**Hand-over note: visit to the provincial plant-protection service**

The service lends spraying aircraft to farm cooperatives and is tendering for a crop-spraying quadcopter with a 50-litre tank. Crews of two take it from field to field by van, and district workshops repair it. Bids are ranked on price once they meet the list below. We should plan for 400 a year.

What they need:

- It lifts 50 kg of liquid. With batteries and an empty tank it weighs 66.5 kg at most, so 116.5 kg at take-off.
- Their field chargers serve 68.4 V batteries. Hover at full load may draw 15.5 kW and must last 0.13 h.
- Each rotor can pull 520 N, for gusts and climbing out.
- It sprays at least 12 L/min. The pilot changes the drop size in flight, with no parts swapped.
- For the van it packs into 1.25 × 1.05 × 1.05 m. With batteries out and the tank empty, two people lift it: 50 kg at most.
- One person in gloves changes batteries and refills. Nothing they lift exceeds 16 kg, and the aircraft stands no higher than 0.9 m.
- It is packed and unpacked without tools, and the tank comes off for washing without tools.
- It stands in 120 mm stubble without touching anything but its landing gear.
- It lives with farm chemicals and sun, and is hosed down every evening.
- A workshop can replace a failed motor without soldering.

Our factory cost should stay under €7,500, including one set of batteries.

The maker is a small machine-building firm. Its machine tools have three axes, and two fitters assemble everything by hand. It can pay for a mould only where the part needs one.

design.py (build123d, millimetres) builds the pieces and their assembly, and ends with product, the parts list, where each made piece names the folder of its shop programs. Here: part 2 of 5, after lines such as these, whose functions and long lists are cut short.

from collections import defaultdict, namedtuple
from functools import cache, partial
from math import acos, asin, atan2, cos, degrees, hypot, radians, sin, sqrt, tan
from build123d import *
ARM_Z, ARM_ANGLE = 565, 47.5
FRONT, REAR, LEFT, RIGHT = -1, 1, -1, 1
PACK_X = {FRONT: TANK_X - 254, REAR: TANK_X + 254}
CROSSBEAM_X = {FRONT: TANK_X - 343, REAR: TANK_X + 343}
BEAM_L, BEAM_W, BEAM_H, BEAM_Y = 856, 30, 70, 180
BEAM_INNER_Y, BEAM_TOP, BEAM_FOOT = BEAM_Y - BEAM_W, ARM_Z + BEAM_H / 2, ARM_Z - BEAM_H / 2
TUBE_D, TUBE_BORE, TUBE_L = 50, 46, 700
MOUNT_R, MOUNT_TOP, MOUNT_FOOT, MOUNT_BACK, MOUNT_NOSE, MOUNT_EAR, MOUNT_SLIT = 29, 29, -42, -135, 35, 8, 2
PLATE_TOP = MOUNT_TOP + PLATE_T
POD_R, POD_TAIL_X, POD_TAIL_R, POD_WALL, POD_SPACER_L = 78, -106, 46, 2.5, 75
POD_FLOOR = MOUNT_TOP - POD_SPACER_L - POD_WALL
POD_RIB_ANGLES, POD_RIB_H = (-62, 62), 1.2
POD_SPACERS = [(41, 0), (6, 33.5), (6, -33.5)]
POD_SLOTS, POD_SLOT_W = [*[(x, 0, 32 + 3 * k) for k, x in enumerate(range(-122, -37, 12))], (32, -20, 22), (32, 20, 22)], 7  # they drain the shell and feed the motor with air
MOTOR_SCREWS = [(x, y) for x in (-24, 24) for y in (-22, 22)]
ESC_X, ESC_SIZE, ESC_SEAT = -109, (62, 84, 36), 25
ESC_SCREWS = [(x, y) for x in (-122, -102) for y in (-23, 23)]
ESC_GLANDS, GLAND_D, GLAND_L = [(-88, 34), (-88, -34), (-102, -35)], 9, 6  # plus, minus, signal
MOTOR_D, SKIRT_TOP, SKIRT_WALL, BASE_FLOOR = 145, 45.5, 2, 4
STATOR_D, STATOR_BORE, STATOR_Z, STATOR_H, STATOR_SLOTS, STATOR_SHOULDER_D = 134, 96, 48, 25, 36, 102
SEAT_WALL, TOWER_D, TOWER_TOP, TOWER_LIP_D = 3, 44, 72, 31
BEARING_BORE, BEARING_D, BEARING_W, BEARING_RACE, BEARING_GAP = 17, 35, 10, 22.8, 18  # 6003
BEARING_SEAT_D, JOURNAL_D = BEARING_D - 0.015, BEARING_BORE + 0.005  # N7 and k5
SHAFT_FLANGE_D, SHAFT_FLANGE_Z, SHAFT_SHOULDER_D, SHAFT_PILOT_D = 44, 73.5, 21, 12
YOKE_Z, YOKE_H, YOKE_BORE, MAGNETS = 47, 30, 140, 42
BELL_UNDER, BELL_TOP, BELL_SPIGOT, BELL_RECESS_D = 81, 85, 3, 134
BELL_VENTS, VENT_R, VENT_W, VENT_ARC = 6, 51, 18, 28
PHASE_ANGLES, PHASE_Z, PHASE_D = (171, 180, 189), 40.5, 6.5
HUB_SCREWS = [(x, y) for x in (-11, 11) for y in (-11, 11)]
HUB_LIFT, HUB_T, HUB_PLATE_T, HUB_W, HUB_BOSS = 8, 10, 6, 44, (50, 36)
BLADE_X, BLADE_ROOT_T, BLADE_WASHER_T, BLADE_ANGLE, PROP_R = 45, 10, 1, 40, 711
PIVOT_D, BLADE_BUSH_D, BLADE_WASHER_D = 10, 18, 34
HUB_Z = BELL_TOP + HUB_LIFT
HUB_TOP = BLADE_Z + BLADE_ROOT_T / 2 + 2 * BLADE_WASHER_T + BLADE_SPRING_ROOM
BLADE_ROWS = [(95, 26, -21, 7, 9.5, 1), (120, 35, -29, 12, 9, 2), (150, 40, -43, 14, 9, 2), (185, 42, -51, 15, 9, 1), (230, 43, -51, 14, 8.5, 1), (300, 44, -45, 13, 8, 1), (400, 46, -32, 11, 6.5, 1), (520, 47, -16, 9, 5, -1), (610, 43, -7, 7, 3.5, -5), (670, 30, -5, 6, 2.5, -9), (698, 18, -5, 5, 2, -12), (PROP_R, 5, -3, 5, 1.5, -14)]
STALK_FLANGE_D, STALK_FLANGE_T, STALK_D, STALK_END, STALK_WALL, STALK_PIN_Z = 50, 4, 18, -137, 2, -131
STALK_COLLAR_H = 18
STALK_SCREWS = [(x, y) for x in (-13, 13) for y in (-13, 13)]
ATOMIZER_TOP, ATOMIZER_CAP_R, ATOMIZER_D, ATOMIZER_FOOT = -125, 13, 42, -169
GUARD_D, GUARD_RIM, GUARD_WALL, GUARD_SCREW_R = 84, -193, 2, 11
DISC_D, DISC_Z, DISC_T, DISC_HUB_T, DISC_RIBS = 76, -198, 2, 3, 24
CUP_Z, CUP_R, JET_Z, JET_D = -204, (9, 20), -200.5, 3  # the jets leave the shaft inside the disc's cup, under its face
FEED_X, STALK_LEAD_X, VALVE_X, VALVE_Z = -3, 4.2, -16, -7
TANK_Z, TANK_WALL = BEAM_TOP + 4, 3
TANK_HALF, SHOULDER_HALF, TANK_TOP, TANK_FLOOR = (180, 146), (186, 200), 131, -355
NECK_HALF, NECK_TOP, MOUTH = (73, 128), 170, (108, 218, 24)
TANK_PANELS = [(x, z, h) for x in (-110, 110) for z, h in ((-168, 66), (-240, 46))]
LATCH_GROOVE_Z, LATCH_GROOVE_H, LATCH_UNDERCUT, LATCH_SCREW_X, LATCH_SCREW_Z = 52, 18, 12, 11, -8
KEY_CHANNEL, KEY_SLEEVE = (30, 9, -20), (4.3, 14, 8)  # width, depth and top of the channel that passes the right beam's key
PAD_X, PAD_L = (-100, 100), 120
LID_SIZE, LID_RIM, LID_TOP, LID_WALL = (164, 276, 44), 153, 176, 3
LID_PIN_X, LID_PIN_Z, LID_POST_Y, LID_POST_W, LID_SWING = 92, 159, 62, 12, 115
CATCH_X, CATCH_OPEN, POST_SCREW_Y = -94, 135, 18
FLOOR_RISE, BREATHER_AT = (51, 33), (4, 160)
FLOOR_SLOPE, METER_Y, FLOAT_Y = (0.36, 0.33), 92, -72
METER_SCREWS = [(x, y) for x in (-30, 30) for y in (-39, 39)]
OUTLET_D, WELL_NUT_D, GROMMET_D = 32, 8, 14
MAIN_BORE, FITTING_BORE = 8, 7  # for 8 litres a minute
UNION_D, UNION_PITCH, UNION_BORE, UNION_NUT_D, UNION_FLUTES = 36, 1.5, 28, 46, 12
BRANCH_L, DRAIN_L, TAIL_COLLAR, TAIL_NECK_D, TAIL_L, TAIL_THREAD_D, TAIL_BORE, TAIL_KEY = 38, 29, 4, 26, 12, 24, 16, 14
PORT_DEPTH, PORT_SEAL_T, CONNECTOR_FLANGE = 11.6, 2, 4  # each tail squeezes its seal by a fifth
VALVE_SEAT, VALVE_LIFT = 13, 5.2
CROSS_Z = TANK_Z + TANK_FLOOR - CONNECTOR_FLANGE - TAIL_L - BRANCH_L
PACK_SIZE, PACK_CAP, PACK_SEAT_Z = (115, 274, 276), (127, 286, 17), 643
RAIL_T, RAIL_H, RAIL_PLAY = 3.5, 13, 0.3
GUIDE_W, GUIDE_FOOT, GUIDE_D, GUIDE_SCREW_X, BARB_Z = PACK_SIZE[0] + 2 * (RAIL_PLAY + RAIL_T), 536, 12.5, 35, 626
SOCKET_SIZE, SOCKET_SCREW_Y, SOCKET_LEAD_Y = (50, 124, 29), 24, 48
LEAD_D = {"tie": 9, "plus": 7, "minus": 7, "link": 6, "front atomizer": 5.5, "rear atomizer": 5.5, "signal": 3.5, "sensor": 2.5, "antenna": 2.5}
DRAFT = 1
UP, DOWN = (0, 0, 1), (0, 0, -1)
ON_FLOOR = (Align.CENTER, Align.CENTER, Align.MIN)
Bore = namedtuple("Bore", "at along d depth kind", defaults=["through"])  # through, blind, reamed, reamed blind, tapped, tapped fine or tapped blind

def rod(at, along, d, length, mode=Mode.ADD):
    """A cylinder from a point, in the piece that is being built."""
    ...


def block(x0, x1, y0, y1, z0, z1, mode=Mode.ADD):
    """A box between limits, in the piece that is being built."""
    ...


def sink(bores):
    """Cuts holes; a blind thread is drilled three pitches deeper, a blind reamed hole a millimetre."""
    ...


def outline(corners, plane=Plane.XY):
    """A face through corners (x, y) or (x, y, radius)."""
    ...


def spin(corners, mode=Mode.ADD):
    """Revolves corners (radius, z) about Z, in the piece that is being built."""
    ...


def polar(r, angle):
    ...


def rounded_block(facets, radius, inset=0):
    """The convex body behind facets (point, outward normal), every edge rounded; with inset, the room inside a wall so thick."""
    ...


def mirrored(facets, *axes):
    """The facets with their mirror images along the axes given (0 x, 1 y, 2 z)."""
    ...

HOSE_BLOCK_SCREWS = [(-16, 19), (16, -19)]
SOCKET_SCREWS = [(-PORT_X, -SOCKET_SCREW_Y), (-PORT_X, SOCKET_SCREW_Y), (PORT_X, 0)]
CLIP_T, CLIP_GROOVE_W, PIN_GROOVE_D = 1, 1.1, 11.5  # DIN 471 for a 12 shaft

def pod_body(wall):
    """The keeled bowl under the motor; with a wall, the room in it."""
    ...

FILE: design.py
def make_pod_shell():
    r = TUBE_D / 2 + 1
    with BuildPart() as shell:
        add(pod_body(0))
        for angle in POD_RIB_ANGLES:
            fin = Solid.extrude(outline([(-1.6, MOUNT_TOP), (1.6, MOUNT_TOP), (0.7, POD_FLOOR), (-0.7, POD_FLOOR)], Plane.YZ), (POD_R + 5, 0, 0))
            add(fin.rotate(Axis.Z, angle) & pod_body(-POD_RIB_H))
        add(pod_body(POD_WALL), mode=Mode.SUBTRACT)
        lean = (MOUNT_TOP + r + 2) * tan(radians(2))
        extrude(outline([(-r - lean, MOUNT_TOP + 2), (-r, -r, r - 1.5), (r, -r, r - 1.5), (r + lean, MOUNT_TOP + 2)], Plane.YZ.offset(POD_TAIL_X - 18)), -40, mode=Mode.SUBTRACT)
        with BuildSketch(Plane.XY.offset(POD_FLOOR)):
            for x, y, length in POD_SLOTS:
                with Locations((x, y)):
                    SlotOverall(length, POD_SLOT_W, rotation=90)
        extrude(amount=POD_WALL, mode=Mode.SUBTRACT)
        sink([Bore((x, y, POD_FLOOR), UP, d, POD_WALL) for spots, d in ((POD_SPACERS, 4.5), (STALK_SCREWS, 3.4), ([(0, 0)], STALK_D - 2)) for x, y in spots])
    return shell.part


BASE_HOLES = [*[Bore((x, y, PLATE_TOP + BASE_FLOOR), DOWN, 5.5, BASE_FLOOR) for x, y in MOTOR_SCREWS], *[Bore((x, y, PLATE_TOP + BASE_FLOOR), DOWN, 4, BASE_FLOOR, "tapped") for x, y in POD_SPACERS]]
BASE_VENTS = [Bore((*polar(61, a), PLATE_TOP + BASE_FLOOR), DOWN, 16, BASE_FLOOR) for a in (-120, -60, -25, 25, 60, 120)]
PHASE_HOLES = [Bore((*polar(MOTOR_D / 2, a), PHASE_Z), (*polar(-1, a), 0), PHASE_D + 0.5, SKIRT_WALL + 1) for a in PHASE_ANGLES]
BEARING_TOP = PLATE_TOP + 2 * BEARING_W + BEARING_GAP


def make_motor_base():
    floor, seat = PLATE_TOP + BASE_FLOOR, STATOR_BORE / 2 - 0.03
    with BuildPart() as base:
        spin([(BEARING_D / 2 + 0.5, PLATE_TOP), (MOTOR_D / 2, PLATE_TOP), (MOTOR_D / 2, SKIRT_TOP), (MOTOR_D / 2 - SKIRT_WALL, SKIRT_TOP), (MOTOR_D / 2 - SKIRT_WALL, floor),
              (STATOR_SHOULDER_D / 2, floor), (STATOR_SHOULDER_D / 2, STATOR_Z), (seat, STATOR_Z), (seat, TOWER_TOP - 0.6), (seat - 0.6, TOWER_TOP), (STATOR_BORE / 2 - SEAT_WALL, TOWER_TOP), (STATOR_BORE / 2 - SEAT_WALL, floor),
              (TOWER_D / 2, floor), (TOWER_D / 2, TOWER_TOP), (TOWER_LIP_D / 2, TOWER_TOP), (TOWER_LIP_D / 2, BEARING_TOP), (BEARING_SEAT_D / 2, BEARING_TOP), (BEARING_SEAT_D / 2, PLATE_TOP + 0.5)])
        sink(BASE_HOLES + BASE_VENTS + PHASE_HOLES)
    return base.part


SPACER_D, SPACER_BORE = BEARING_D - 0.2, 31


def make_bearing_spacer():
    with BuildPart() as spacer:
        spin([(SPACER_BORE / 2, 0), (SPACER_D / 2, 0), (SPACER_D / 2, BEARING_GAP), (SPACER_BORE / 2, BEARING_GAP)])
    return spacer.part


CLIP_GROOVE_D = 16.2  # DIN 471 for a 17 shaft
SHAFT_END, SHAFT_TOP, PILOT_PLAY = PLATE_TOP - 2.6, BELL_TOP + 6, 0.04
SHAFT_HOLES = [Bore((x, y, BELL_UNDER), DOWN, 5, BELL_UNDER - SHAFT_FLANGE_Z, "tapped") for x, y in HUB_SCREWS]


def make_motor_shaft():
    r, pilot, groove = JOURNAL_D / 2, (SHAFT_PILOT_D - PILOT_PLAY) / 2, PLATE_TOP - CLIP_GROOVE_W
    with BuildPart() as shaft:
        spin([(0, SHAFT_END), (r - 0.4, SHAFT_END), (r, SHAFT_END + 0.4), (r, groove), (CLIP_GROOVE_D / 2, groove), (CLIP_GROOVE_D / 2, PLATE_TOP), (r, PLATE_TOP), (r, BEARING_TOP), (SHAFT_SHOULDER_D / 2, BEARING_TOP),
              (SHAFT_SHOULDER_D / 2, SHAFT_FLANGE_Z), (SHAFT_FLANGE_D / 2, SHAFT_FLANGE_Z), (SHAFT_FLANGE_D / 2, BELL_UNDER), (pilot, BELL_UNDER), (pilot, SHAFT_TOP - 0.6), (pilot - 0.6, SHAFT_TOP), (0, SHAFT_TOP)])
        sink(SHAFT_HOLES)
    return shaft.part


BELL_RIM = YOKE_Z + YOKE_H
BELL_HOLES = [Bore((x, y, BELL_TOP), DOWN, 5.5, BELL_TOP - BELL_UNDER) for x, y in HUB_SCREWS]


def make_motor_bell():
    spigot = YOKE_BORE / 2 - 0.03
    with BuildPart() as bell:
        spin([(SHAFT_PILOT_D / 2, BELL_UNDER), (BELL_RECESS_D / 2 - 4, BELL_UNDER), (BELL_RECESS_D / 2, BELL_RIM), (BELL_RECESS_D / 2, BELL_RIM - BELL_SPIGOT), (spigot - 0.4, BELL_RIM - BELL_SPIGOT), (spigot, BELL_RIM - BELL_SPIGOT + 0.4),
              (spigot, BELL_RIM), (MOTOR_D / 2, BELL_RIM), (MOTOR_D / 2, BELL_TOP - 4), (MOTOR_D / 2 - 6, BELL_TOP), (SHAFT_PILOT_D / 2, BELL_TOP)])
        with BuildSketch(Plane.XY.offset(BELL_TOP)):
            for k in range(BELL_VENTS):
                SlotArc(Edge.make_circle(VENT_R, start_angle=(k + 0.5) * 360 / BELL_VENTS - VENT_ARC / 2, end_angle=(k + 0.5) * 360 / BELL_VENTS + VENT_ARC / 2), VENT_W)
        extrude(amount=BELL_UNDER - BELL_TOP, mode=Mode.SUBTRACT)
        sink(BELL_HOLES)
    return bell.part


def make_stator():
    teeth_root, shoe = STATOR_BORE / 2 + 4, STATOR_D / 2 - 1.5
    with BuildPart() as stator:
        with BuildSketch(Plane.XY.offset(STATOR_Z)):
            Circle(STATOR_D / 2)
            Circle(STATOR_BORE / 2, mode=Mode.SUBTRACT)
            with PolarLocations(STATOR_D / 2, STATOR_SLOTS, 180 / STATOR_SLOTS):
                Rectangle(2 * (STATOR_D / 2 - teeth_root), 2, mode=Mode.SUBTRACT)
        extrude(amount=STATOR_H)
        with BuildSketch(Plane.YZ.offset(teeth_root + 0.5)) as coil:
            with Locations((0, STATOR_Z + STATOR_H / 2)):
                RectangleRounded(6.8, STATOR_H + 8, 3)
        winding = extrude(coil.sketch, shoe - teeth_root - 1, mode=Mode.PRIVATE)
        with PolarLocations(0, STATOR_SLOTS):
            add(winding)
    return stator.part


def make_magnet_ring():
    face = STATOR_D / 2 + 0.6
    with BuildPart() as ring:
        spin([(YOKE_BORE / 2, YOKE_Z), (MOTOR_D / 2, YOKE_Z), (MOTOR_D / 2, BELL_RIM), (YOKE_BORE / 2, BELL_RIM)])
        with BuildSketch(Plane.XY.offset(STATOR_Z)):
            with PolarLocations(face, MAGNETS):
                Rectangle(YOKE_BORE / 2 - face + 0.2, 8, align=(Align.MIN, Align.CENTER))
        extrude(amount=STATOR_H)
    return ring.part


def ring(bore, d, height):
    with BuildPart() as part:
        spin([(bore / 2, 0), (d / 2, 0), (d / 2, height), (bore / 2, height)])
    return part.part


def circlip(groove):
    with BuildPart() as clip:
        with BuildSketch():
            with Locations((-0.4, 0)):
                Circle(groove / 2 + 1.9)
            with Locations((groove / 2 + 1.4, 0)):
                RectangleRounded(4.4, 9, 1.5)
            Circle(groove / 2, mode=Mode.SUBTRACT)
            Rectangle(groove, 1.5, align=(Align.MIN, Align.CENTER), mode=Mode.SUBTRACT)
        extrude(amount=CLIP_T)
    return clip.part


def make_speed_controller():
    length, width, height = ESC_SIZE
    with BuildPart() as esc:
        with BuildSketch():
            with Locations((ESC_X, 0)):
                RectangleRounded(length, width, 10)
        extrude(amount=height)
        chamfer(esc.edges().group_by(Axis.Z)[-1], 4)
        with Locations((ESC_X, 0, height)), GridLocations(0, 5, 1, 7):
            Box(length, 2.5, 14, mode=Mode.SUBTRACT)
        for x, y in ESC_GLANDS:
            rod((x, y, 0), DOWN, GLAND_D, GLAND_L)
        for x, y in ESC_SCREWS:
            rod((x, y, 0), UP, 4.5, height, Mode.SUBTRACT)
            rod((x, y, ESC_SEAT), UP, 8, height, Mode.SUBTRACT)
    return esc.part


HUB_HOLES = [*[Bore((x, y, HUB_TOP), DOWN, 5.5, HUB_TOP - BELL_TOP) for x, y in HUB_SCREWS], *[Bore((x, 0, HUB_Z + HUB_T), DOWN, PIVOT_D, HUB_T, "reamed") for x in (-BLADE_X, BLADE_X)], Bore((0, 0, HUB_TOP), DOWN, SHAFT_PILOT_D, HUB_TOP - BELL_TOP, "reamed")]
HUB_PLATE_HOLES = [Bore((x, 0, HUB_PLATE_T), DOWN, PIVOT_D, HUB_PLATE_T, "reamed") for x in (-BLADE_X, BLADE_X)]


def make_blade_hub():
    """The sides of its boss stop the blades when they are folded; below, the boss leaves room for the bolts' heads."""
    with BuildPart() as hub:
        with BuildSketch(Plane.XY.offset(HUB_Z)):
            SlotCenterToCenter(2 * BLADE_X, HUB_W)
        extrude(amount=HUB_T)
        with BuildSketch(Plane.XY.offset(BELL_TOP)):
            RectangleRounded(*HUB_BOSS, 3)
        extrude(amount=HUB_TOP - BELL_TOP)
        sink(HUB_HOLES)
    return hub.part


def hub_plate_outline():
    with BuildSketch() as plan:
        SlotCenterToCenter(2 * BLADE_X, HUB_W)
        for spots, d in ((HUB_SCREWS, 5.5), ([(0, 0)], 10)):
            with Locations(*spots):
                Circle(d / 2, mode=Mode.SUBTRACT)
    return plan.sketch.face()


def make_hub_plate():
    with BuildPart() as plate:
        extrude(hub_plate_outline(), HUB_PLATE_T)
        sink(HUB_PLATE_HOLES)
    return plate.part


PIVOT_L, PIVOT_THREAD_L = HUB_TOP + HUB_PLATE_T - HUB_Z, 13


def make_blade_bolt():
    """ISO 7379: its shoulder passes hub, blade and plate."""
    r, end = (PIVOT_D - 0.04) / 2, -PIVOT_L - PIVOT_THREAD_L
    with BuildPart() as bolt:
        spin([(0, end), (3, end), (4, end + 1), (4, -PIVOT_L), (r, -PIVOT_L), (r, 0), (8, 0), (8, 6.3), (7.3, 7), (0, 7)])
        with BuildSketch(Plane.XY.offset(7)):
            RegularPolygon(2.5, 6, major_radius=False)
        extrude(amount=-4, mode=Mode.SUBTRACT)
    return bolt.part


def aerofoil(r, leading, trailing, pitch, thickness, rise):
    """A cambered section at radius r; its leading edge lies toward +y."""
    chord = leading - trailing
    point = lambda s, face: Vector(r - BLADE_X, y := leading - s * chord, rise + y * tan(radians(pitch)) + 0.012 * min(pitch / 10, 1) * chord * 4 * s * (1 - s) + face * thickness * (1.3 * sqrt(s) * (1 - s) + 0.04 * s))
    steps = (0.03, 0.12, 0.3, 0.55, 0.8, 1)
    points = [*[point(s, -1) for s in steps[::-1]], point(0, 0), *[point(s, 1) for s in steps]]
    return Wire([Edge.make_spline(points, parameters=list(range(len(points)))), Edge.make_line(points[-1], points[0])])


@cache
def make_anticlockwise_blade():
    neck = BLADE_X - HUB_BOSS[0] / 2
    with BuildPart() as blade:
        add(Solid.make_loft([aerofoil(BLADE_X + 18, neck - 2, 2 - neck, 0, BLADE_ROOT_T - 2, 0), aerofoil(BLADE_X + 32, neck - 1, 1 - neck, 2, BLADE_ROOT_T - 1, 0), *[aerofoil(*row) for row in BLADE_ROWS]]))
        with BuildSketch():
            Circle(neck - 0.5)
            add(outline([(0, 1 - neck), (6, -neck), (26, -neck), (34, 8 - neck), (34, neck - 8), (26, neck), (6, neck), (0, neck - 1)]))
        extrude(amount=BLADE_ROOT_T / 2, both=True)
        Cylinder(BLADE_BUSH_D / 2, BLADE_ROOT_T, mode=Mode.SUBTRACT)
    return blade.part


def make_clockwise_blade():
    with BuildPart() as blade:
        add(mirror(make_anticlockwise_blade(), Plane.XZ, mode=Mode.PRIVATE))
    return blade.part


# ---------------------------------------------------------------- atomizer

STALK_PIN_HOLES = [Bore((0, y * (STALK_D / 2 + 0.2), STALK_PIN_Z), (0, -y, 0), 3.1, STALK_WALL + 1) for y in (-1, 1)]
STALK_TAPER = (POD_FLOOR - STALK_END) * tan(radians(0.55))


@cache
def stalk_blank():
    under, top_r = POD_FLOOR - STALK_FLANGE_T, STALK_D / 2 + STALK_TAPER
    r, rim = STALK_FLANGE_D / 2, POD_FLOOR - STALK_COLLAR_H
    collar = [(r - 2.3, under), (r - 2, rim), (r - 0.4, rim, 0.8), (r, POD_FLOOR)]
    with BuildPart() as stalk:
        spin([(STALK_D / 2 - STALK_WALL, STALK_END), (STALK_D / 2, STALK_END), (top_r - 0.03, under, 2), *collar, (STALK_D / 2 - 0.8, POD_FLOOR)])
        for turn in range(0, 360, 90):
            rib = outline([(top_r - 1, -1), (r - 4, -1), (r - 4, 1), (top_r - 1, 1)], Plane.XY.offset(under + 1).rotated((0, 0, turn)))
            tip = outline([(top_r - 1.2, -0.7), (top_r + 0.4, -0.7), (top_r + 0.4, 0.7), (top_r - 1.2, 0.7)], Plane.XY.offset(under - 10).rotated((0, 0, turn)))
            loft([rib, tip])
        sink([Bore((x, y, POD_FLOOR), DOWN, 3.4, STALK_FLANGE_T) for x, y in STALK_SCREWS])
    return stalk.part


def make_stalk():
    with BuildPart() as stalk:
        add(stalk_blank())
        sink(STALK_PIN_HOLES)
    return stalk.part


GUARD_SCREWS = [polar(GUARD_SCREW_R, a) for a in (0, 120, 240)]
ATOMIZER_SHAFT_D, DISC_NUT_Z = 10, CUP_Z - DISC_HUB_T


def make_atomizer_motor():
    """Liquid enters at the nipple in its socket and runs down a fixed tube inside the shaft."""
    r = ATOMIZER_D / 2
    with BuildPart() as case:
        spin([(0, STALK_END), (STALK_D / 2 + 0.15, STALK_END), (STALK_D / 2 + 0.15, ATOMIZER_TOP), (ATOMIZER_CAP_R, ATOMIZER_TOP, 1), (ATOMIZER_CAP_R, STALK_END + 1), (r, STALK_END - 3, 2), (r, ATOMIZER_FOOT + 14, 2), (15, ATOMIZER_FOOT + 9), (15, ATOMIZER_FOOT),
              (ATOMIZER_SHAFT_D / 2 + 0.05, ATOMIZER_FOOT), (ATOMIZER_SHAFT_D / 2 + 0.05, ATOMIZER_FOOT + 14), (r - 4, ATOMIZER_FOOT + 14), (r - 4, STALK_END - 6), (3, STALK_END - 6), (3, ATOMIZER_FOOT), (0, ATOMIZER_FOOT)])
        rod((FEED_X, 0, STALK_END), UP, 6, 10)
        rod((FEED_X, 0, STALK_END - 5), UP, 4.5, 15, Mode.SUBTRACT)
        rod((0, 0, ATOMIZER_FOOT), UP, 4.5, STALK_END - ATOMIZER_FOOT - 1, Mode.SUBTRACT)
        sink([*[Bore((0, y * ATOMIZER_CAP_R, STALK_PIN_Z), (0, -y, 0), 3, 4.5) for y in (-1, 1)], *[Bore((x, y, ATOMIZER_FOOT), UP, 3, 7.5) for x, y in GUARD_SCREWS]])
    return case.part


def make_atomizer_rotor():
    r, end, floor = ATOMIZER_SHAFT_D / 2, DISC_NUT_Z - 7.5, JET_Z - JET_D / 2 - 0.5
    with BuildPart() as rotor:
        spin([(0, end), (3, end), (3, CUP_Z), (r, CUP_Z), (r, ATOMIZER_FOOT + 14.1), (16.5, ATOMIZER_FOOT + 14.1), (16.5, STALK_END - 6.1), (3.2, STALK_END - 6.1), (3.2, floor), (0, floor)])
        sink([Bore((*polar(r, a), JET_Z), (*polar(-1, a), 0), JET_D, 3) for a in range(0, 360, 90)])
        block(-3, 3, 2.5, 4, end, CUP_Z, Mode.SUBTRACT)
    return rotor.part


STALK_SEAL_TOP, VALVE_STEM_END = POD_FLOOR + POD_WALL + 2, POD_FLOOR - 14


def make_stalk_seal():
    with BuildPart() as seal:
        spin([(0, STALK_SEAL_TOP), (9.5, STALK_SEAL_TOP), (9.5, POD_FLOOR + POD_WALL), (8.4, POD_FLOOR + POD_WALL), (8.4, POD_FLOOR - 3), (7.8, POD_FLOOR - 4), (0, POD_FLOOR - 4)])
        sink([Bore((x, 0, STALK_SEAL_TOP), DOWN, d - 0.3, 10) for x, d in ((FEED_X, 6), (STALK_LEAD_X, LEAD_D["front atomizer"]))])
    return seal.part


def make_drip_valve():
    """An elbow whose diaphragm shuts when the pump stops; its stem stands in the stalk's seal."""
    with BuildPart() as valve:
        rod((VALVE_X, 0, VALVE_Z), (1, 0, 0), 14, 22)
        rod((FEED_X, 0, VALVE_Z), DOWN, 8.4, VALVE_Z - STALK_SEAL_TOP)
        rod((FEED_X, 0, VALVE_Z), DOWN, 6, VALVE_Z - VALVE_STEM_END)
        sink([Bore((VALVE_X, 0, VALVE_Z), (1, 0, 0), 6, FEED_X - VALVE_X + 3), Bore((FEED_X, 0, VALVE_Z), DOWN, 4.5, VALVE_Z - VALVE_STEM_END)])
    return valve.part


@cache
def guard_body(wall):
    with BuildPart() as body:
        spin([(0, GUARD_RIM - bool(wall)), (GUARD_D / 2 - wall, GUARD_RIM - bool(wall)), (GUARD_D / 2 - 0.5 - wall, GUARD_RIM + 9 - 0.6 * wall, 6 - wall), (17.5 - 0.3 * wall, ATOMIZER_FOOT - wall, 5 - wall), (0, ATOMIZER_FOOT - wall)])
    return body.part


def make_disc_guard():
    with BuildPart() as guard:
        add(guard_body(0))
        add(guard_body(GUARD_WALL), mode=Mode.SUBTRACT)
        sink([Bore((x, y, ATOMIZER_FOOT), DOWN, d, GUARD_WALL + 1) for spots, d in ((GUARD_SCREWS, 3.4), ([(0, 0)], ATOMIZER_SHAFT_D + 2)) for x, y in spots])
    return guard.part


def make_spray_disc():
    """The cup catches the jets, the liquid climbs its cone and ribs lead it to the rim; a flat in the hub drives it."""
    (floor_r, brim_r), face = CUP_R, DISC_Z + DISC_T
    with BuildPart() as disc:
        spin([(0, DISC_NUT_Z), (floor_r + 0.5, DISC_NUT_Z), (brim_r + 0.5, DISC_Z), (DISC_D / 2, DISC_Z), (DISC_D / 2 - 0.2, face), (brim_r, face), (floor_r, CUP_Z), (0, CUP_Z)])
        with BuildSketch(Plane.XY.offset(face)):
            with PolarLocations(DISC_D / 2 - 1, DISC_RIBS):
                Rectangle(DISC_D / 2 - brim_r - 2, 1.2, align=(Align.MAX, Align.CENTER))
        extrude(amount=2)
        with BuildSketch(Plane.XY.offset(DISC_NUT_Z)):
            Circle(3.05)
            with Locations((0, 2.55)):
                Rectangle(8, 2, align=(Align.CENTER, Align.MIN), mode=Mode.SUBTRACT)
        extrude(amount=DISC_HUB_T, mode=Mode.SUBTRACT)
    return disc.part


# ---------------------------------------------------------------- tank

def dent(x, y, z, width, height, depth, slope, radius, wall, floor=None):
    """A hollow with sloping sides in the tank's side wall at y; its floor may have a slope of its own."""
    out = 1 if y > 0 else -1
    sides = [((x + a * width / 2, y, z + b * height / 2), (a, -out * lean, b)) for a, b, lean in ((1, 0, slope), (-1, 0, slope), (0, 1, slope), (0, -1, floor or slope))]
    return rounded_block([((x, y - out * depth, z), (0, -out, 0)), ((x, y + out * 30, z), (0, out, 0)), *sides], radius, -wall)


@cache
def tank_body(wall):
    """The tank's outside; with a wall, the room in it."""
    (x, y), (sx, sy), (nx, ny) = TANK_HALF, SHOULDER_HALF, NECK_HALF
    belly = [((x, 0, 0), (1, 0, 0)), ((0, y, 0), (0, 1, 0)), ((x, y - 14, 0), (1, 1, 0)), ((0, 0, 60), UP), ((0, 0, TANK_FLOOR), DOWN), ((x, 0, TANK_FLOOR + FLOOR_RISE[0]), (FLOOR_SLOPE[0], 0, -1)), ((0, y, TANK_FLOOR + FLOOR_RISE[1]), (0, FLOOR_SLOPE[1], -1))]
    shoulder = [((sx, 0, 0), (1, 0, 0)), ((0, sy, 0), (0, 1, 0)), ((sx, sy - 30, 0), (1, 1, 0)), ((0, 0, 0), DOWN), ((0, 0, TANK_TOP), UP), ((sx, 0, TANK_TOP - 43), (1, 0, 0.8)), ((0, sy, TANK_TOP - 45), (0, 1, 0.3))]
    neck = [((nx, 0, 0), (1, 0, 0)), ((0, ny, 0), (0, 1, 0)), ((nx, ny - 22, 0), (1, 1, 0)), ((0, 0, 60), DOWN), ((0, 0, NECK_TOP), UP)]
    with BuildPart() as body:
        add(rounded_block(mirrored(shoulder, 0, 1), 12, wall))
        for facets, radius in ((belly, 14), (neck, 8)):
            before, lump = body.part, rounded_block(mirrored(facets, 0, 1), radius, wall)
            add(lump)
            fillet(new_edges(before, lump, combined=body.part), 3 + wall)
        panels = [dent(px, side * y, pz, 100, height, 7, 0.8, 4, wall) for side in (LEFT, RIGHT) for px, pz, height in TANK_PANELS]
        grooves = [dent(0, side * sy, LATCH_GROOVE_Z, 32, LATCH_GROOVE_H, 9.5, 0.06, 3, wall, -tan(radians(LATCH_UNDERCUT))) for side in (LEFT, RIGHT)]
        width, depth, top = KEY_CHANNEL
        add([*panels, dent(0, y, (top + TANK_FLOOR) / 2, width, top - TANK_FLOOR, depth, 0.8, 4, wall)], mode=Mode.SUBTRACT)
        before = body.part
        add(grooves, mode=Mode.SUBTRACT)
        fillet(new_edges(before, *grooves, combined=body.part), 1.8 if wall else 1)
    return body.part


def under_tank(y):
    """A plane on the sloping floor, with z pointing out of the tank."""
    z = TANK_FLOOR + FLOOR_RISE[1] - FLOOR_SLOPE[1] * (TANK_HALF[1] - abs(y))
    return Plane((0, y, z), x_dir=(-1, 0, 0), z_dir=(0, FLOOR_SLOPE[1] * y / abs(y), -1))


POST_SPOTS = [(LID_PIN_X, -LID_POST_Y), (LID_PIN_X, LID_POST_Y), (CATCH_X, 0)]
POST_SCREW_X = 3
TOP_NUTS = [(x + POST_SCREW_X * (x > 0), y + dy) for x, y in POST_SPOTS for dy in (-POST_SCREW_Y, POST_SCREW_Y)]
TANK_HOLES = [
    *[Bore((x, y, TANK_TOP), DOWN, WELL_NUT_D, TANK_WALL + 1) for x, y in TOP_NUTS],
    *[Bore(under_tank(METER_Y).from_local_coords((x, y, 0)), -under_tank(METER_Y).z_dir, WELL_NUT_D, TANK_WALL + 1) for x, y in METER_SCREWS],
    Bore((*BREATHER_AT, TANK_TOP), DOWN, GROMMET_D, TANK_WALL + 1),
    Bore(under_tank(FLOAT_Y).origin, -under_tank(FLOAT_Y).z_dir, GROMMET_D, TANK_WALL + 1),
]
OUTLET_HOLE = Bore((0, 0, TANK_FLOOR), UP, OUTLET_D + 0.5, TANK_WALL + 1)


def mouth_outline():
    with BuildSketch(Plane.XY.offset(NECK_TOP)) as sketch:
        RectangleRounded(*MOUTH)
    return sketch.sketch.face()


def make_tank():
    with BuildPart() as tank:
        add(tank_body(0))
        add(tank_body(TANK_WALL), mode=Mode.SUBTRACT)
        extrude(mouth_outline(), -TANK_WALL - 1, mode=Mode.SUBTRACT)
        sink([*TANK_HOLES, OUTLET_HOLE])
    return tank.part


PAD_SECTION = [(0, 0), (26, 0), (26, TANK_Z - BEAM_TOP), (-3.5, TANK_Z - BEAM_TOP, 4), (-3.5, -18), (0, -18)]


def make_tank_pad():
    with BuildPart() as pad:
        extrude(outline(PAD_SECTION, Plane.YZ), PAD_L / 2, both=True)
    return pad.part


def tray(width, y0, y1, height, floor, wall):
    """A floor on z = 0 with a drafted rim, in the piece that is being built."""
    with BuildSketch() as plan:
        with Locations((0, (y0 + y1) / 2)):
            RectangleRounded(width, y1 - y0, 4)
    with BuildSketch(Plane.XY.offset(height)) as mouth:
        with Locations((0, (y0 + y1) / 2)):
            RectangleRounded(width - 2 * wall, y1 - y0 - 2 * wall, 4 - wall)
    extrude(plan.sketch, height, taper=DRAFT)
    extrude(mouth.sketch, floor - height, taper=DRAFT, mode=Mode.SUBTRACT)


def barb(x, y0, y1, floor, height, undercut=0):
    """A fin whose face at y0 catches, with a ramp toward y1; an undercut face hooks down toward its tip."""
    drop = (height - floor) * tan(radians(undercut))
    fin = extrude(outline([(x - 1.3, y0 - drop), (x + 1.3, y0 - drop), (x + 1.3, y1), (x - 1.3, y1)], Plane.XY.offset(floor)), height - floor, taper=DRAFT, mode=Mode.PRIVATE)
    fin = fin.split(Plane((x, y0 + 2.5, height), z_dir=(0, height - floor - 0.3, y1 - y0 - 2.5)), Keep.BOTTOM)
    add(fin.split(Plane((x, y0, floor), z_dir=(0, floor - height, -drop)), Keep.BOTTOM) if undercut else fin)


Tongue = namedtuple("Tongue", "width root tip low high pivot angle")  # the box that bends, the height it bends about, and how far
LATCH_D, LATCH_T, LATCH_FOOT, LATCH_BARB_H, LATCH_HEAD_W = SHOULDER_HALF[1] - BEAM_Y + 4, 3, -22, 6, 21
LATCH_LIP = TANK_Z + LATCH_GROOVE_Z - LATCH_GROOVE_H / 2 - ARM_Z - LATCH_SCREW_Z
LATCH_BARB = LATCH_LIP + 0.3 + LATCH_BARB_H * tan(radians(LATCH_UNDERCUT))
LATCH_TONGUE = Tongue(LATCH_HEAD_W + 2, 38, LATCH_BARB + 25, -1, 10, 0, 6.5)


def make_tank_latch():
    """Its barbs hook into an undercut groove in the tank's shoulder; they stand beside the tongue, so the mould reaches under them. z = 0 is its outer face."""
    head, tip = LATCH_HEAD_W / 2, LATCH_BARB + 24
    with BuildPart() as latch:
        tray(42, LATCH_FOOT, 36, LATCH_D, LATCH_T, 2.6)
        extrude(outline([(-7, 35), (7, 35), (7, LATCH_BARB), (head, LATCH_BARB), (head, tip, 5), (-head, tip, 5), (-head, LATCH_BARB), (-7, LATCH_BARB)]), LATCH_T)
        for x in (-LATCH_SCREW_X, LATCH_SCREW_X):
            with Locations((x, 0, LATCH_T)):
                Cone(4.8, 4.4, LATCH_D - LATCH_T, align=ON_FLOOR)
            with Locations((x, 0, 0)):
                Cone(2.25, 2.5, LATCH_D, align=ON_FLOOR, mode=Mode.SUBTRACT)
        for x in (-8.8, 8.8):
            barb(x, LATCH_BARB, LATCH_BARB + 15, LATCH_T, LATCH_T + LATCH_BARB_H, LATCH_UNDERCUT)
    return latch.part


@cache
def lid_body(wall):
    length, width, corner = LID_SIZE
    with BuildPart() as body:
        with BuildSketch(Plane.XY.offset(LID_RIM)):
            RectangleRounded(length - 2 * wall, width - 2 * wall, corner - wall)
        extrude(amount=LID_TOP - LID_RIM - wall, taper=2)
        fillet(body.edges().group_by(Axis.Z)[-1], 6 - wall)
    return body.part


LID_EAR_T, LID_EAR_R, LID_PIN_D, LID_PIN_L = 3.4, 6, 4, 20
LID_HOLES = [Bore((LID_PIN_X, y + way * (LID_PIN_L / 2 + 1), LID_PIN_Z), (0, -way, 0), LID_PIN_D + 0.2, 5) for y in (-LID_POST_Y, LID_POST_Y) for way in (1, -1)]


@cache
def lid_blank():
    root, tip = LID_SIZE[0] / 2 - 2, LID_PIN_X + LID_EAR_R
    with BuildPart() as lid:
        add(lid_body(0))
        for y in (-LID_POST_Y, LID_POST_Y):
            for way in (1, -1):
                y0 = y + way * (LID_POST_W / 2 + 0.2 + LID_EAR_T / 2)
                ear = extrude(outline([(root, y0 - LID_EAR_T / 2), (tip, y0 - LID_EAR_T / 2), (tip, y0 + LID_EAR_T / 2), (root, y0 + LID_EAR_T / 2)], Plane.XY.offset(LID_RIM)), LID_PIN_Z + LID_EAR_R - LID_RIM, taper=DRAFT, mode=Mode.PRIVATE)
                add(ear.fillet(LID_EAR_R - 0.5, [ear.edges().group_by(Axis.Z)[-1].sort_by(Axis.X)[-1]]))
        add(lid_body(LID_WALL), mode=Mode.SUBTRACT)
    return lid.part


def make_tank_lid():
    with BuildPart() as lid:
        add(lid_blank())
        sink(LID_HOLES)
    return lid.part


def round_mouth(margin):
    length, width, corner = MOUTH
    return length + 2 * margin, width + 2 * margin, corner + margin


STRAINER_T, STRAINER_RIM, GASKET_T = 2, round_mouth(3), 4
GASKET_SIZE, GASKET_HOLE = round_mouth(11), round_mouth(4)


def make_lid_gasket():
    """Closed-cell foam that bears on the tank's neck, outside the strainer's rim, squeezed by a quarter."""
    with BuildPart() as gasket:
        with BuildSketch():
            RectangleRounded(*GASKET_SIZE)
            RectangleRounded(*GASKET_HOLE, mode=Mode.SUBTRACT)
        extrude(amount=GASKET_T)
    return gasket.part


def make_strainer():
    length, width, corner = MOUTH
    with BuildPart() as basket:
        with BuildSketch():
            RectangleRounded(*STRAINER_RIM)
        extrude(amount=STRAINER_T)
        with BuildSketch():
            RectangleRounded(length - 1, width - 1, corner)
        extrude(amount=-60, taper=6)
        with BuildSketch(Plane.XY.offset(STRAINER_T)):
            RectangleRounded(length - 3, width - 3, corner - 1)
        extrude(amount=-STRAINER_T - 58.8, taper=6, mode=Mode.SUBTRACT)
        with Locations((0, 0, -60)), GridLocations(0, 14, 1, 12):
            Box(70, 5, 6, mode=Mode.SUBTRACT)
    return basket.part


WELL_NUT_FLANGE, POST_FOOT_T = 1, 5
POST_Z = TANK_TOP + WELL_NUT_FLANGE
POST_FOOT_L = 2 * POST_SCREW_Y + 12
HINGE_POST_HOLES = [*[Bore((POST_SCREW_X, y, POST_FOOT_T), DOWN, 4.5, POST_FOOT_T) for y in (-POST_SCREW_Y, POST_SCREW_Y)], Bore((0, LID_POST_W / 2, LID_PIN_Z - POST_Z), (0, -1, 0), LID_PIN_D - 0.1, LID_POST_W)]
CATCH_T, CATCH_SPRING_T, CATCH_PIVOT_D, CATCH_WASHER_T = 3, 0.6, 6.2, 0.8
CATCH_POST_H = LID_TOP - POST_Z
CATCH_PIVOT_TOP = CATCH_POST_H + CATCH_T + CATCH_SPRING_T
CATCH_POST_HOLES = [*[Bore((0, y, POST_FOOT_T), DOWN, 4.5, POST_FOOT_T) for y in (-POST_SCREW_Y, POST_SCREW_Y)], Bore((0, 0, CATCH_PIVOT_TOP), DOWN, 4, 17, "tapped blind")]

def make_hinge_post():
    """The open lid leans on its back corner."""
    top = LID_PIN_Z - POST_Z + LID_EAR_R
    with BuildPart() as post:
        block(-LID_EAR_R, 2 * POST_SCREW_X + LID_EAR_R, -POST_FOOT_L / 2, POST_FOOT_L / 2, 0, POST_FOOT_T)
        extrude(outline([(-LID_EAR_R, 0), (2 * POST_SCREW_X + LID_EAR_R, 0), (2 * POST_SCREW_X + LID_EAR_R, top), (-LID_EAR_R, top, LID_EAR_R)], Plane.XZ), LID_POST_W / 2, both=True)
        sink(HINGE_POST_HOLES)
    return post.part


def make_catch_post():
    """The catch turns on its spigot."""
    with BuildPart() as post:
        with BuildSketch():
            RectangleRounded(16, POST_FOOT_L, 4)
        extrude(amount=POST_FOOT_T)
        Cylinder(7, CATCH_POST_H, align=ON_FLOOR)
        Cylinder(CATCH_PIVOT_D / 2, CATCH_PIVOT_TOP, align=ON_FLOOR)
        sink(CATCH_POST_HOLES)
    return post.part


CATCH_W, CATCH_L, CATCH_BEND_Y = 16, 44, 9
CATCH_FLAPS = [(-1, 13, CATCH_L, 25, 17), (1, 26, CATCH_L, 90, 10)]  # side, from, to, angle and straight length of the ramp and of the thumb's wing


def catch_outline():
    with BuildSketch() as plan:
        Circle(CATCH_W / 2)
        Rectangle(CATCH_L, CATCH_W, align=(Align.MIN, Align.CENTER))
        Circle(CATCH_PIVOT_D / 2 + 0.15, mode=Mode.SUBTRACT)
    return plan.sketch.face()


def make_lid_catch():
    """Its ramp comes over the lid first and draws it down on its gasket."""
    with BuildPart() as catch:
        extrude(catch_outline(), CATCH_T)
        for side, x0, x1, angle, length in CATCH_FLAPS:
            faces = []
            for r in (2 * CATCH_T, CATCH_T):
                z, reach = 2 * CATCH_T - r, r * tan(radians(angle / 2))
                dy, dz = polar(reach + length, angle)
                faces.append([(side * (CATCH_W / 2 - 1), z), (side * (CATCH_BEND_Y + reach), z, r), (side * (CATCH_BEND_Y + reach + dy), z + dz)])
            extrude(outline(faces[0] + faces[1][::-1], Plane.YZ.offset(x0)), x1 - x0)
    return catch.part


def make_well_nut():
    with BuildPart() as nut:
        spin([(2, WELL_NUT_FLANGE), (5.5, WELL_NUT_FLANGE), (5.5, 0), (WELL_NUT_D / 2 + 0.15, 0), (WELL_NUT_D / 2 + 0.15, -15), (0, -15), (0, -13), (2, -13)])
    return nut.part


def make_breather():
    with BuildPart() as valve:
        spin([(2, -8), (GROMMET_D / 2 + 0.6, -8), (GROMMET_D / 2 + 0.6, 0), (10, 0), (10, 4), (5, 6), (5, 38), (8, 40), (8, 55, 3), (0, 55), (0, 48), (2, 48)])
        rod((-8, 0, 45), (1, 0, 0), 3, 16, Mode.SUBTRACT)
    return valve.part


def make_float_switch():
    with BuildPart() as switch:
        spin([(0, -60), (6.5, -60, 2), (6.5, -24), (3, -22), (3, -10), (GROMMET_D / 2 + 0.6, -8), (GROMMET_D / 2 + 0.6, 0), (11, 0), (11, 5), (4.5, 6), (4.5, -6), (0, -6)])
    return switch.part


METER_PORT_X, METER_PORT_Y, METER_PORT_Z, METER_EAR_T = 66, 14, 16, 4


def make_flow_meter():
    with BuildPart() as meter:
        with BuildSketch():
            RectangleRounded(92, 66, 8)
        extrude(amount=30)
        chamfer(meter.edges().group_by(Axis.Z)[-1], 3)
        with BuildSketch():
            with GridLocations(2 * METER_SCREWS[-1][0], 0, 2, 1):
                SlotOverall(2 * METER_SCREWS[-1][1] + 11, 11, rotation=90)
        extrude(amount=METER_EAR_T)
        for y in (-METER_PORT_Y, METER_PORT_Y):
            with BuildSketch(Plane.YZ):
                with Locations((y, METER_PORT_Z)):
                    RegularPolygon(10, 6)
            extrude(amount=METER_PORT_X, both=True)
            rod((-METER_PORT_X, y, METER_PORT_Z), (1, 0, 0), MAIN_BORE, 2 * METER_PORT_X, Mode.SUBTRACT)
        sink([Bore((x, y, 0), UP, 4.5, METER_EAR_T) for x, y in METER_SCREWS])
    return meter.part


HOSE_BLOCK_SIZE, HOSE_BODY_W, HOSE_EAR_T, HOSE_PORT_Z = (44, 56, 20), 22, 6, 11
HOSE_BLOCK_HOLES = [
    *[Bore((x, y, HOSE_EAR_T), DOWN, 4.5, HOSE_EAR_T) for x, y in HOSE_BLOCK_SCREWS],
    Bore((0, -HOSE_BLOCK_SIZE[1] / 2, HOSE_PORT_Z), (0, 1, 0), MAIN_BORE, HOSE_BLOCK_SIZE[1] / 2 + 2, "blind"),
    Bore((0, -HOSE_BLOCK_SIZE[1] / 2, HOSE_PORT_Z), (0, 1, 0), 10, 10, "tapped blind"),
    Bore((0, 0, 0), UP, 10, 9, "tapped blind"),
]


def make_hose_block():
    """It takes the tank's hose from below and hands the liquid to a tee inside the beam."""
    width, height, depth = HOSE_BLOCK_SIZE
    with BuildPart() as part:
        with BuildSketch():
            RectangleRounded(width, height, 4)
        extrude(amount=HOSE_EAR_T)
        Box(HOSE_BODY_W, height, depth, align=ON_FLOOR)
        sink(HOSE_BLOCK_HOLES)
    return part.part


COUPLING_L, HOSE_PLUG_NOSE, HOSE_PLUG_L = 20, 10, 26


def make_hose_coupling():
    with BuildPart() as coupling:
        with BuildSketch():
            RegularPolygon(8.5, 6, major_radius=False)
        extrude(amount=6)
        spin([(0, -7), (5, -7), (5, 0), (8, 0), (8, COUPLING_L - 6), (9, COUPLING_L - 6), (9, COUPLING_L), (0, COUPLING_L)])
        sink([Bore((0, 0, COUPLING_L), DOWN, FITTING_BORE, COUPLING_L + 7), Bore((0, 0, COUPLING_L), DOWN, 11.05, HOSE_PLUG_NOSE + 0.5)])
    return coupling.part


def make_hose_plug():
    """It stays on the tank's hose, and its valve shuts as it leaves the coupling."""
    with BuildPart() as plug:
        spin([(FITTING_BORE / 2, -HOSE_PLUG_NOSE), (5, -HOSE_PLUG_NOSE), (5.5, 1 - HOSE_PLUG_NOSE), (5.5, 0), (8.5, 0), (8.5, 14), (7.5, 15), (7.5, HOSE_PLUG_L), (FITTING_BORE / 2, HOSE_PLUG_L)])
    return plug.part


TEE_Z, TEE_HALF = 12, 17


def make_hose_tee():
    with BuildPart() as tee:
        spin([(0, -7), (5, -7), (5, 0), (6.5, 0), (6.5, 4), (5.5, 4), (5.5, TEE_Z), (0, TEE_Z)])
        rod((-TEE_HALF, 0, TEE_Z), (1, 0, 0), 13, 2 * TEE_HALF)
        rod((-TEE_HALF, 0, TEE_Z), (1, 0, 0), 6, 2 * TEE_HALF, Mode.SUBTRACT)
        rod((0, 0, -7), UP, FITTING_BORE, 7 + TEE_Z, Mode.SUBTRACT)
    return tee.part


# ---------------------------------------------------------------- pump module

POPPET_T, CAGE_T = 3, 2
CAGE_Z = VALVE_SEAT + VALVE_LIFT + POPPET_T


def make_tank_connector():
    """Its cage guides the outlet valve."""
    floor = PORT_DEPTH - CONNECTOR_FLANGE
    with BuildPart() as connector:
        spin([(TAIL_THREAD_D / 2, -CONNECTOR_FLANGE), (24, -CONNECTOR_FLANGE), (24, 0), (OUTLET_D / 2, 0), (OUTLET_D / 2, VALVE_SEAT), (TAIL_BORE / 2, VALVE_SEAT), (TAIL_BORE / 2, floor), (TAIL_THREAD_D / 2, floor)])
        with Locations((0, 0, VALVE_SEAT)), PolarLocations(12.5, 3):
            Box(4, 3, CAGE_Z - VALVE_SEAT, align=ON_FLOOR)
        spin([(2.05, CAGE_Z), (15, CAGE_Z), (15, CAGE_Z + CAGE_T), (4, CAGE_Z + CAGE_T), (4, CAGE_Z + 10), (2.05, CAGE_Z + 10)])
    return connector.part


def make_outlet_valve():
    """As the filter's pin holds it open; its spring shuts it when the drain cap is unscrewed."""
    with BuildPart() as valve:
        spin([(0, CAGE_Z - POPPET_T), (10, CAGE_Z - POPPET_T), (10, CAGE_Z), (2, CAGE_Z), (2, CAGE_Z + 12), (0, CAGE_Z + 12)])
    return valve.part


def make_back_nut():
    with BuildPart() as nut:
        with BuildSketch():
            RegularPolygon(20.5, 6, major_radius=False)
            Circle(OUTLET_D / 2, mode=Mode.SUBTRACT)
        extrude(amount=7)
    return nut.part


CROSS_NECK, CROSS_STEP = 22, 25


def branch_plane(way):
    return Plane((0, 0, 0), x_dir=(0, 1, 0), z_dir=Vector(0, 1, 0).cross(Vector(way)))


@cache
def cross_core(way):
    """The room in one branch of the cross, from its mouth to the middle."""
    length = DRAIN_L if way == DOWN else BRANCH_L
    r = UNION_BORE / 2 + 0.05
    taper = lambda depth: depth * tan(radians(0.6))
    inner = [(r - taper(length), 0)] if way[2] else [(r - taper(length - CROSS_STEP), CROSS_STEP), (10.6, CROSS_STEP), (10.6 - taper(CROSS_STEP), 0)]
    with BuildPart() as core:
        revolve(outline([(0, 0), (0, length), (r, length), *inner], branch_plane(way)), Axis((0, 0, 0), way))
    return core.part


CROSS_WAYS = [UP, DOWN, (1, 0, 0), (-1, 0, 0)]


def branch_thread(way):
    """From the middle of the cross to a branch's mouth, and to the end of its thread."""
    return (DRAIN_L, DRAIN_L - 9.5) if way == DOWN else (BRANCH_L, BRANCH_L - 13)


def make_pump_cross():
    with BuildPart() as cross:
        for way in CROSS_WAYS:
            start, end = (DRAIN_L - 11, DRAIN_L) if way == DOWN else (CROSS_NECK, BRANCH_L)
            waist = 17 if way[2] else 13.5
            revolve(outline([(0, 0), (waist, 0), (waist, start - 1), (UNION_D / 2, start), (UNION_D / 2, end), (0, end)], branch_plane(way)), Axis((0, 0, 0), way))
        for way in CROSS_WAYS:
            add(cross_core(way), mode=Mode.SUBTRACT)
    return cross.part


RING_GROOVE = (24.6, -5.4, -2.75)  # O-ring 24 x 2
TAIL_SPIGOT, TAIL_COLLAR_D, TAIL_THREAD_L, TAIL_RELIEF = 8, 33.5, 10, (21.8, 2.65)


@cache
def union_tail_blank():
    spigot, (groove, g0, g1), (relief, width), end = UNION_BORE / 2 - 0.1, RING_GROOVE, TAIL_RELIEF, TAIL_L + TAIL_THREAD_L
    with BuildPart() as tail:
        spin([(TAIL_KEY / 2, -TAIL_SPIGOT), (spigot - 0.6, -TAIL_SPIGOT), (spigot, 0.6 - TAIL_SPIGOT), (spigot, g0), (groove / 2, g0), (groove / 2, g1), (spigot, g1), (spigot, 0), (TAIL_COLLAR_D / 2, 0), (TAIL_COLLAR_D / 2, TAIL_COLLAR),
              (TAIL_NECK_D / 2, TAIL_COLLAR), (TAIL_NECK_D / 2, TAIL_L), (relief / 2, TAIL_L), (relief / 2, TAIL_L + width), (TAIL_THREAD_D / 2, TAIL_L + width), (TAIL_THREAD_D / 2, end - 1), (TAIL_THREAD_D / 2 - 1, end), (TAIL_KEY / 2, end)])
    return tail.part


def make_union_tail():
    """Its bore is a hexagon, so a key tightens it on its seal."""
    with BuildPart() as tail:
        add(union_tail_blank())
        with BuildSketch(Plane.XY.offset(-TAIL_SPIGOT)):
            RegularPolygon(TAIL_KEY / 2 + 0.05, 6, major_radius=False)
        extrude(amount=TAIL_SPIGOT + TAIL_L + TAIL_THREAD_L, mode=Mode.SUBTRACT)
    return tail.part


NUT_RELIEF_D, NUT_RELIEF_W, NUT_BAND, FLUTE_D, FLUTE_R = 36.6, 4, 5, 8, UNION_NUT_D / 2 + 2.5
NUT_HOLE = TAIL_NECK_D + 0.4
NUT_SPAN, CAP_SPAN = (-12, TAIL_COLLAR, TAIL_COLLAR + 4), (-9, 1.7, 4.7)  # mouth, floor, back


def ribbed_nut(span, hole):
    mouth, floor, back = span
    with BuildPart() as nut:
        spin([(UNION_D / 2, mouth), (UNION_NUT_D / 2, mouth), (UNION_NUT_D / 2, back), (hole / 2, back), (hole / 2, floor), (NUT_RELIEF_D / 2, floor), (NUT_RELIEF_D / 2, floor - NUT_RELIEF_W), (UNION_D / 2, floor - NUT_RELIEF_W)])
        with Locations((0, 0, mouth + NUT_BAND)), PolarLocations(FLUTE_R, UNION_FLUTES):
            Cylinder(FLUTE_D / 2, back - mouth, align=ON_FLOOR, mode=Mode.SUBTRACT)
    return nut.part


def make_union_nut():
    return ribbed_nut(NUT_SPAN, NUT_HOLE)


def make_drain_cap():
    return ribbed_nut(CAP_SPAN, 0)


DRAIN_GASKET_T = 2


def make_filter():
    """Its foot sticks in the drain's gasket, liquid passes all round its waist, and its pin lifts the outlet valve."""
    length, pin = DRAIN_L + BRANCH_L - TAIL_SPIGOT - 0.5, TANK_Z + TANK_FLOOR + VALVE_SEAT + VALVE_LIFT - CROSS_Z + DRAIN_L
    with BuildPart() as mesh:
        spin([(10, -1.6), (12.2, -1.6), (12.2, 0), (13.5, 0), (13.5, 2), (11, 4), (11, length - 6), (13.5, length - 3), (13.5, length), (12.5, length), (12.5, length - 2.5), (10, length - 5.5)])
        with Locations((0, 0, length / 2 - 1)), PolarLocations(10.5, 8):
            Box(4, 6, length - 14, mode=Mode.SUBTRACT)
        block(-13, 13, -1, 1, length - 3, length)
        rod((0, 0, length - 3), UP, 4, pin - length + 3)
    return mesh.part


VOLUTE_Z, PUMP_L, PUMP_OUTLET = 19, 88, 52


def make_pump():
    with BuildPart() as pump:
        spin([(TAIL_THREAD_D / 2, 0), (17, 0), (17, 6), (30, 8), (38, 11, 3), (38, 28, 3), (24, 31), (24, PUMP_L, 4), (0, PUMP_L), (0, 70), (15, 70), (15, 26), (33, 26), (33, 13), (TAIL_BORE / 2, 13), (TAIL_BORE / 2, PORT_DEPTH), (TAIL_THREAD_D / 2, PORT_DEPTH)])
        rod((0, 35, VOLUTE_Z), (0, 1, 0), 16, PUMP_OUTLET - 35)
        rod((0, 30, VOLUTE_Z), (0, 1, 0), MAIN_BORE, PUMP_OUTLET - 30, Mode.SUBTRACT)
    return pump.part


def make_impeller():
    with BuildPart() as impeller:
        spin([(0, 23), (29, 23), (29, 25.9), (14.95, 25.9), (14.95, 69.9), (0, 69.9)])
        with Locations((0, 0, 13.2)), PolarLocations(19, 6):
            Box(18, 1.6, 9.8, rotation=(0, 0, 35), align=ON_FLOOR)
    return impeller.part


# ---------------------------------------------------------------- batteries

PLUG_REACH, PLUG_W, PLUG_UNDER = 110, 110, BEAM_TOP + SOCKET_SIZE[2] + 0.5 - PACK_SEAT_Z
CONTACT_Y, CONTACT_X = (-46, -36, -10, 10, 36, 46), CROSSBEAM_X[REAR] - PACK_X[REAR]
HANDLE_X, HANDLE_SCREW_Y, HANDLE_SEAT, PACK_DECK = 20, 94, 3, PACK_CAP[2] - 3
HANDLE_RISE, HANDLE_T, FINGER_WELL = 20, 7, (64, 130, 14)  # 34 clear for a gloved hand
BLADE_SIZE, CONTACT_SLOT, POCKET_DEPTH = (20, 3, 12), (23, 7.5, 22), 4  # the blades float in their slots by more than the pack in its rails


def make_battery():
    """Its origin is under the middle of its cap; the plug hangs over the socket at +x. The pocket at +y locks; the one at -y has a ramp, so one thumb frees the pack."""
    (length, width, height), (cap_l, cap_w, cap_h), ledge = PACK_SIZE, PACK_CAP, BARB_Z - 0.2 - PACK_SEAT_Z
    with BuildPart() as pack:
        with BuildSketch():
            RectangleRounded(length, width, 5)
        extrude(amount=-height)
        chamfer(pack.edges().group_by(Axis.Z)[0], 4)
        block(-28, 28, -width, width, -height, 5 - height, Mode.SUBTRACT)
        for side, lip, back in ((RIGHT, ledge, ledge), (LEFT, ledge + 1 - POCKET_DEPTH, ledge + 1)):
            face, floor = side * width / 2, side * (width / 2 - POCKET_DEPTH)
            extrude(outline([(face, lip), (floor, back), (floor, -4), (face, -4)], Plane.YZ), 12, both=True, mode=Mode.SUBTRACT)
        with BuildSketch():
            RectangleRounded(cap_l, cap_w, 10)
        extrude(amount=cap_h)
        with BuildSketch(Plane.XY.offset(6)):
            RectangleRounded(cap_l, cap_w, 10)
            RectangleRounded(cap_l - 2, cap_w - 2, 9, mode=Mode.SUBTRACT)
        extrude(amount=1.2, mode=Mode.SUBTRACT)
        with BuildSketch(Plane.XY.offset(PLUG_UNDER)):
            with Locations((PLUG_REACH / 2, 0)):
                RectangleRounded(PLUG_REACH, PLUG_W, 10)
        extrude(amount=cap_h - PLUG_UNDER)
        chamfer(pack.edges().group_by(Axis.Z)[-1], 3)
        with BuildSketch(Plane.XY.offset(cap_h)):
            RectangleRounded(cap_l - 18, cap_w - 50, 8)
        extrude(amount=-3, mode=Mode.SUBTRACT)
        with BuildSketch(Plane.XY.offset(PACK_DECK)):
            with Locations((HANDLE_X, 0)):
                RectangleRounded(*FINGER_WELL[:2], 14)
        extrude(amount=-FINGER_WELL[2], taper=10, mode=Mode.SUBTRACT)
        rod((-30, 0, PACK_DECK), UP, 18, 2)
        sink([Bore((HANDLE_X, y, PACK_DECK), DOWN, 4, 10) for y in (-HANDLE_SCREW_Y, HANDLE_SCREW_Y)])
        with Locations(*[(CONTACT_X, y, PLUG_UNDER) for y in CONTACT_Y]):
            Box(*CONTACT_SLOT, align=ON_FLOOR, mode=Mode.SUBTRACT)
    return pack.part


def make_pack_contact():
    """A sprung clip whose back is potted in a slot of the pack's plug; it presses on both faces of a blade."""
    wall, top, waist, mouth, t = CONTACT_SLOT[1] / 2, CONTACT_SLOT[2], BLADE_SIZE[1] / 2 - 0.3, 2, 0.8
    half = [(mouth, 0.5), (mouth + t, 0.5), (waist + t, 4), (waist + t, 6), (mouth + t, 7.5), (wall, top)]
    inside = [(wall - t, top - t), (mouth, 7.5), (waist, 6), (waist, 4)]
    with BuildPart() as clip:
        extrude(outline([*half, *[(-y, z) for y, z in half[::-1] + inside[::-1]], *inside], Plane.YZ), BLADE_SIZE[0] / 2 - 1, both=True)
    return clip.part


def make_battery_handle():
    """A rounded grip between two broad feet."""
    top = HANDLE_RISE + HANDLE_T
    with BuildPart() as handle:
        extrude(outline([(-106, 0), (-84, 0), (-70, HANDLE_RISE, 14), (70, HANDLE_RISE, 14), (84, 0), (106, 0), (106, 4), (78, top, 26), (-78, top, 26), (-106, 4)], Plane.YZ), 15, both=True)
        waist = [(15, -108, 10), (15, -66, 30), (10, -44, 40), (10, 44, 40), (15, 66, 30), (15, 108, 10)]
        extrude(outline([*waist, *[(-x, y, r) for x, y, r in waist[::-1]]]), top, mode=Mode.INTERSECT)
        for x in (-1, 1):
            extrude(outline([(x * 7.5, top), (x * 16, top), (x * 16, top - 8.5)], Plane.XZ), 108, both=True, mode=Mode.SUBTRACT)
        for y in (-HANDLE_SCREW_Y, HANDLE_SCREW_Y):
            rod((0, y, 0), UP, 4.5, HANDLE_SEAT, Mode.SUBTRACT)
            rod((0, y, HANDLE_SEAT), UP, 8.5, top, Mode.SUBTRACT)
    return handle.part


SOCKET_FLOOR_T = 8


def make_battery_socket():
    length, width, height = SOCKET_SIZE
    with BuildPart() as socket:
        with BuildSketch():
            RectangleRounded(length, width, 4)
        extrude(amount=height)
        with Locations(*[(0, y, height) for y in CONTACT_Y]):
            Box(*BLADE_SIZE, align=ON_FLOOR)
        chamfer(socket.edges().group_by(Axis.Z)[-1], 1)
        for x, y in SOCKET_SCREWS:
            rod((x, y, 0), UP, 4.5, height, Mode.SUBTRACT)
            rod((x, y, SOCKET_FLOOR_T), UP, 8, height, Mode.SUBTRACT)
    return socket.part


GUIDE_T, GUIDE_RIB_PITCH, GUIDE_BARB, THUMB_REACH, CUP_D = 3, 17.5, 3, 28, 9
GUIDE_TONGUE = Tongue(22, 8, BARB_Z - ARM_Z + 11, GUIDE_D - THUMB_REACH - 1, GUIDE_D + 5, GUIDE_D - GUIDE_T / 2, 4)


def make_pack_guide():
    """Its rails lead the pack onto the socket, the pack's cap rests on its rim, and its tongue locks the pack until a thumb presses the tab; z = 0 lies on the beam."""
    y0, y1, catch, rail = GUIDE_FOOT - ARM_Z, PACK_SEAT_Z - ARM_Z, BARB_Z - ARM_Z, GUIDE_W / 2
    half, root, tip = GUIDE_TONGUE.width / 2 - 1, GUIDE_TONGUE.root, GUIDE_TONGUE.tip - 1
    with BuildPart() as guide:
        tray(GUIDE_W, y0, y1, GUIDE_D, GUIDE_T, 3)
        with BuildSketch(Plane.XY.offset(GUIDE_T)):
            with Locations(*[(k * GUIDE_RIB_PITCH, (y0 + y1) / 2) for k in (-3, -2, -1, 1, 2, 3)]):
                Rectangle(2.2, y1 - y0 - 3)
        extrude(amount=GUIDE_D - GUIDE_T, taper=DRAFT)
        with Locations((-GUIDE_SCREW_X, 0), (GUIDE_SCREW_X, 0)):
            Cone(CUP_D / 2 + 3, CUP_D / 2 + 2.6, GUIDE_D, align=ON_FLOOR)
            Cone(CUP_D / 2 + 0.2, CUP_D / 2, GUIDE_D - GUIDE_T, align=ON_FLOOR, mode=Mode.SUBTRACT)
            Cylinder(2.25, GUIDE_D, align=ON_FLOOR, mode=Mode.SUBTRACT)
        slit = [(half, root, 0.9), (half + 2, root, 0.9), (half + 2, tip + 2, 2)]
        extrude(outline([*slit, *[(-x, y, r) for x, y, r in slit[::-1]], (-half, tip), (half, tip)]), GUIDE_T, mode=Mode.SUBTRACT)
        extrude(outline([(-half, tip - 3), (half, tip - 3), (half, tip), (-half, tip)], Plane.XY.offset(GUIDE_T)), THUMB_REACH - GUIDE_T, taper=0.6)
        mirror(about=Plane.XY.offset(GUIDE_D / 2), mode=Mode.REPLACE)
        for way in (-1, 1):
            corners = [(rail - RAIL_T, y0 + 4), (rail, y0 + 4), (rail, y1 - 4), (rail - 1.4, y1 - 4), (rail - RAIL_T, y1 - 18)]
            extrude(outline([(way * x, y) for x, y in corners[::way]], Plane.XY.offset(GUIDE_D)), RAIL_H, taper=0.6)
        for x in (-7.5, 0, 7.5):
            barb(x, catch, tip, GUIDE_D, BEAM_INNER_Y - PACK_SIZE[1] / 2 + GUIDE_BARB)
    return guide.part
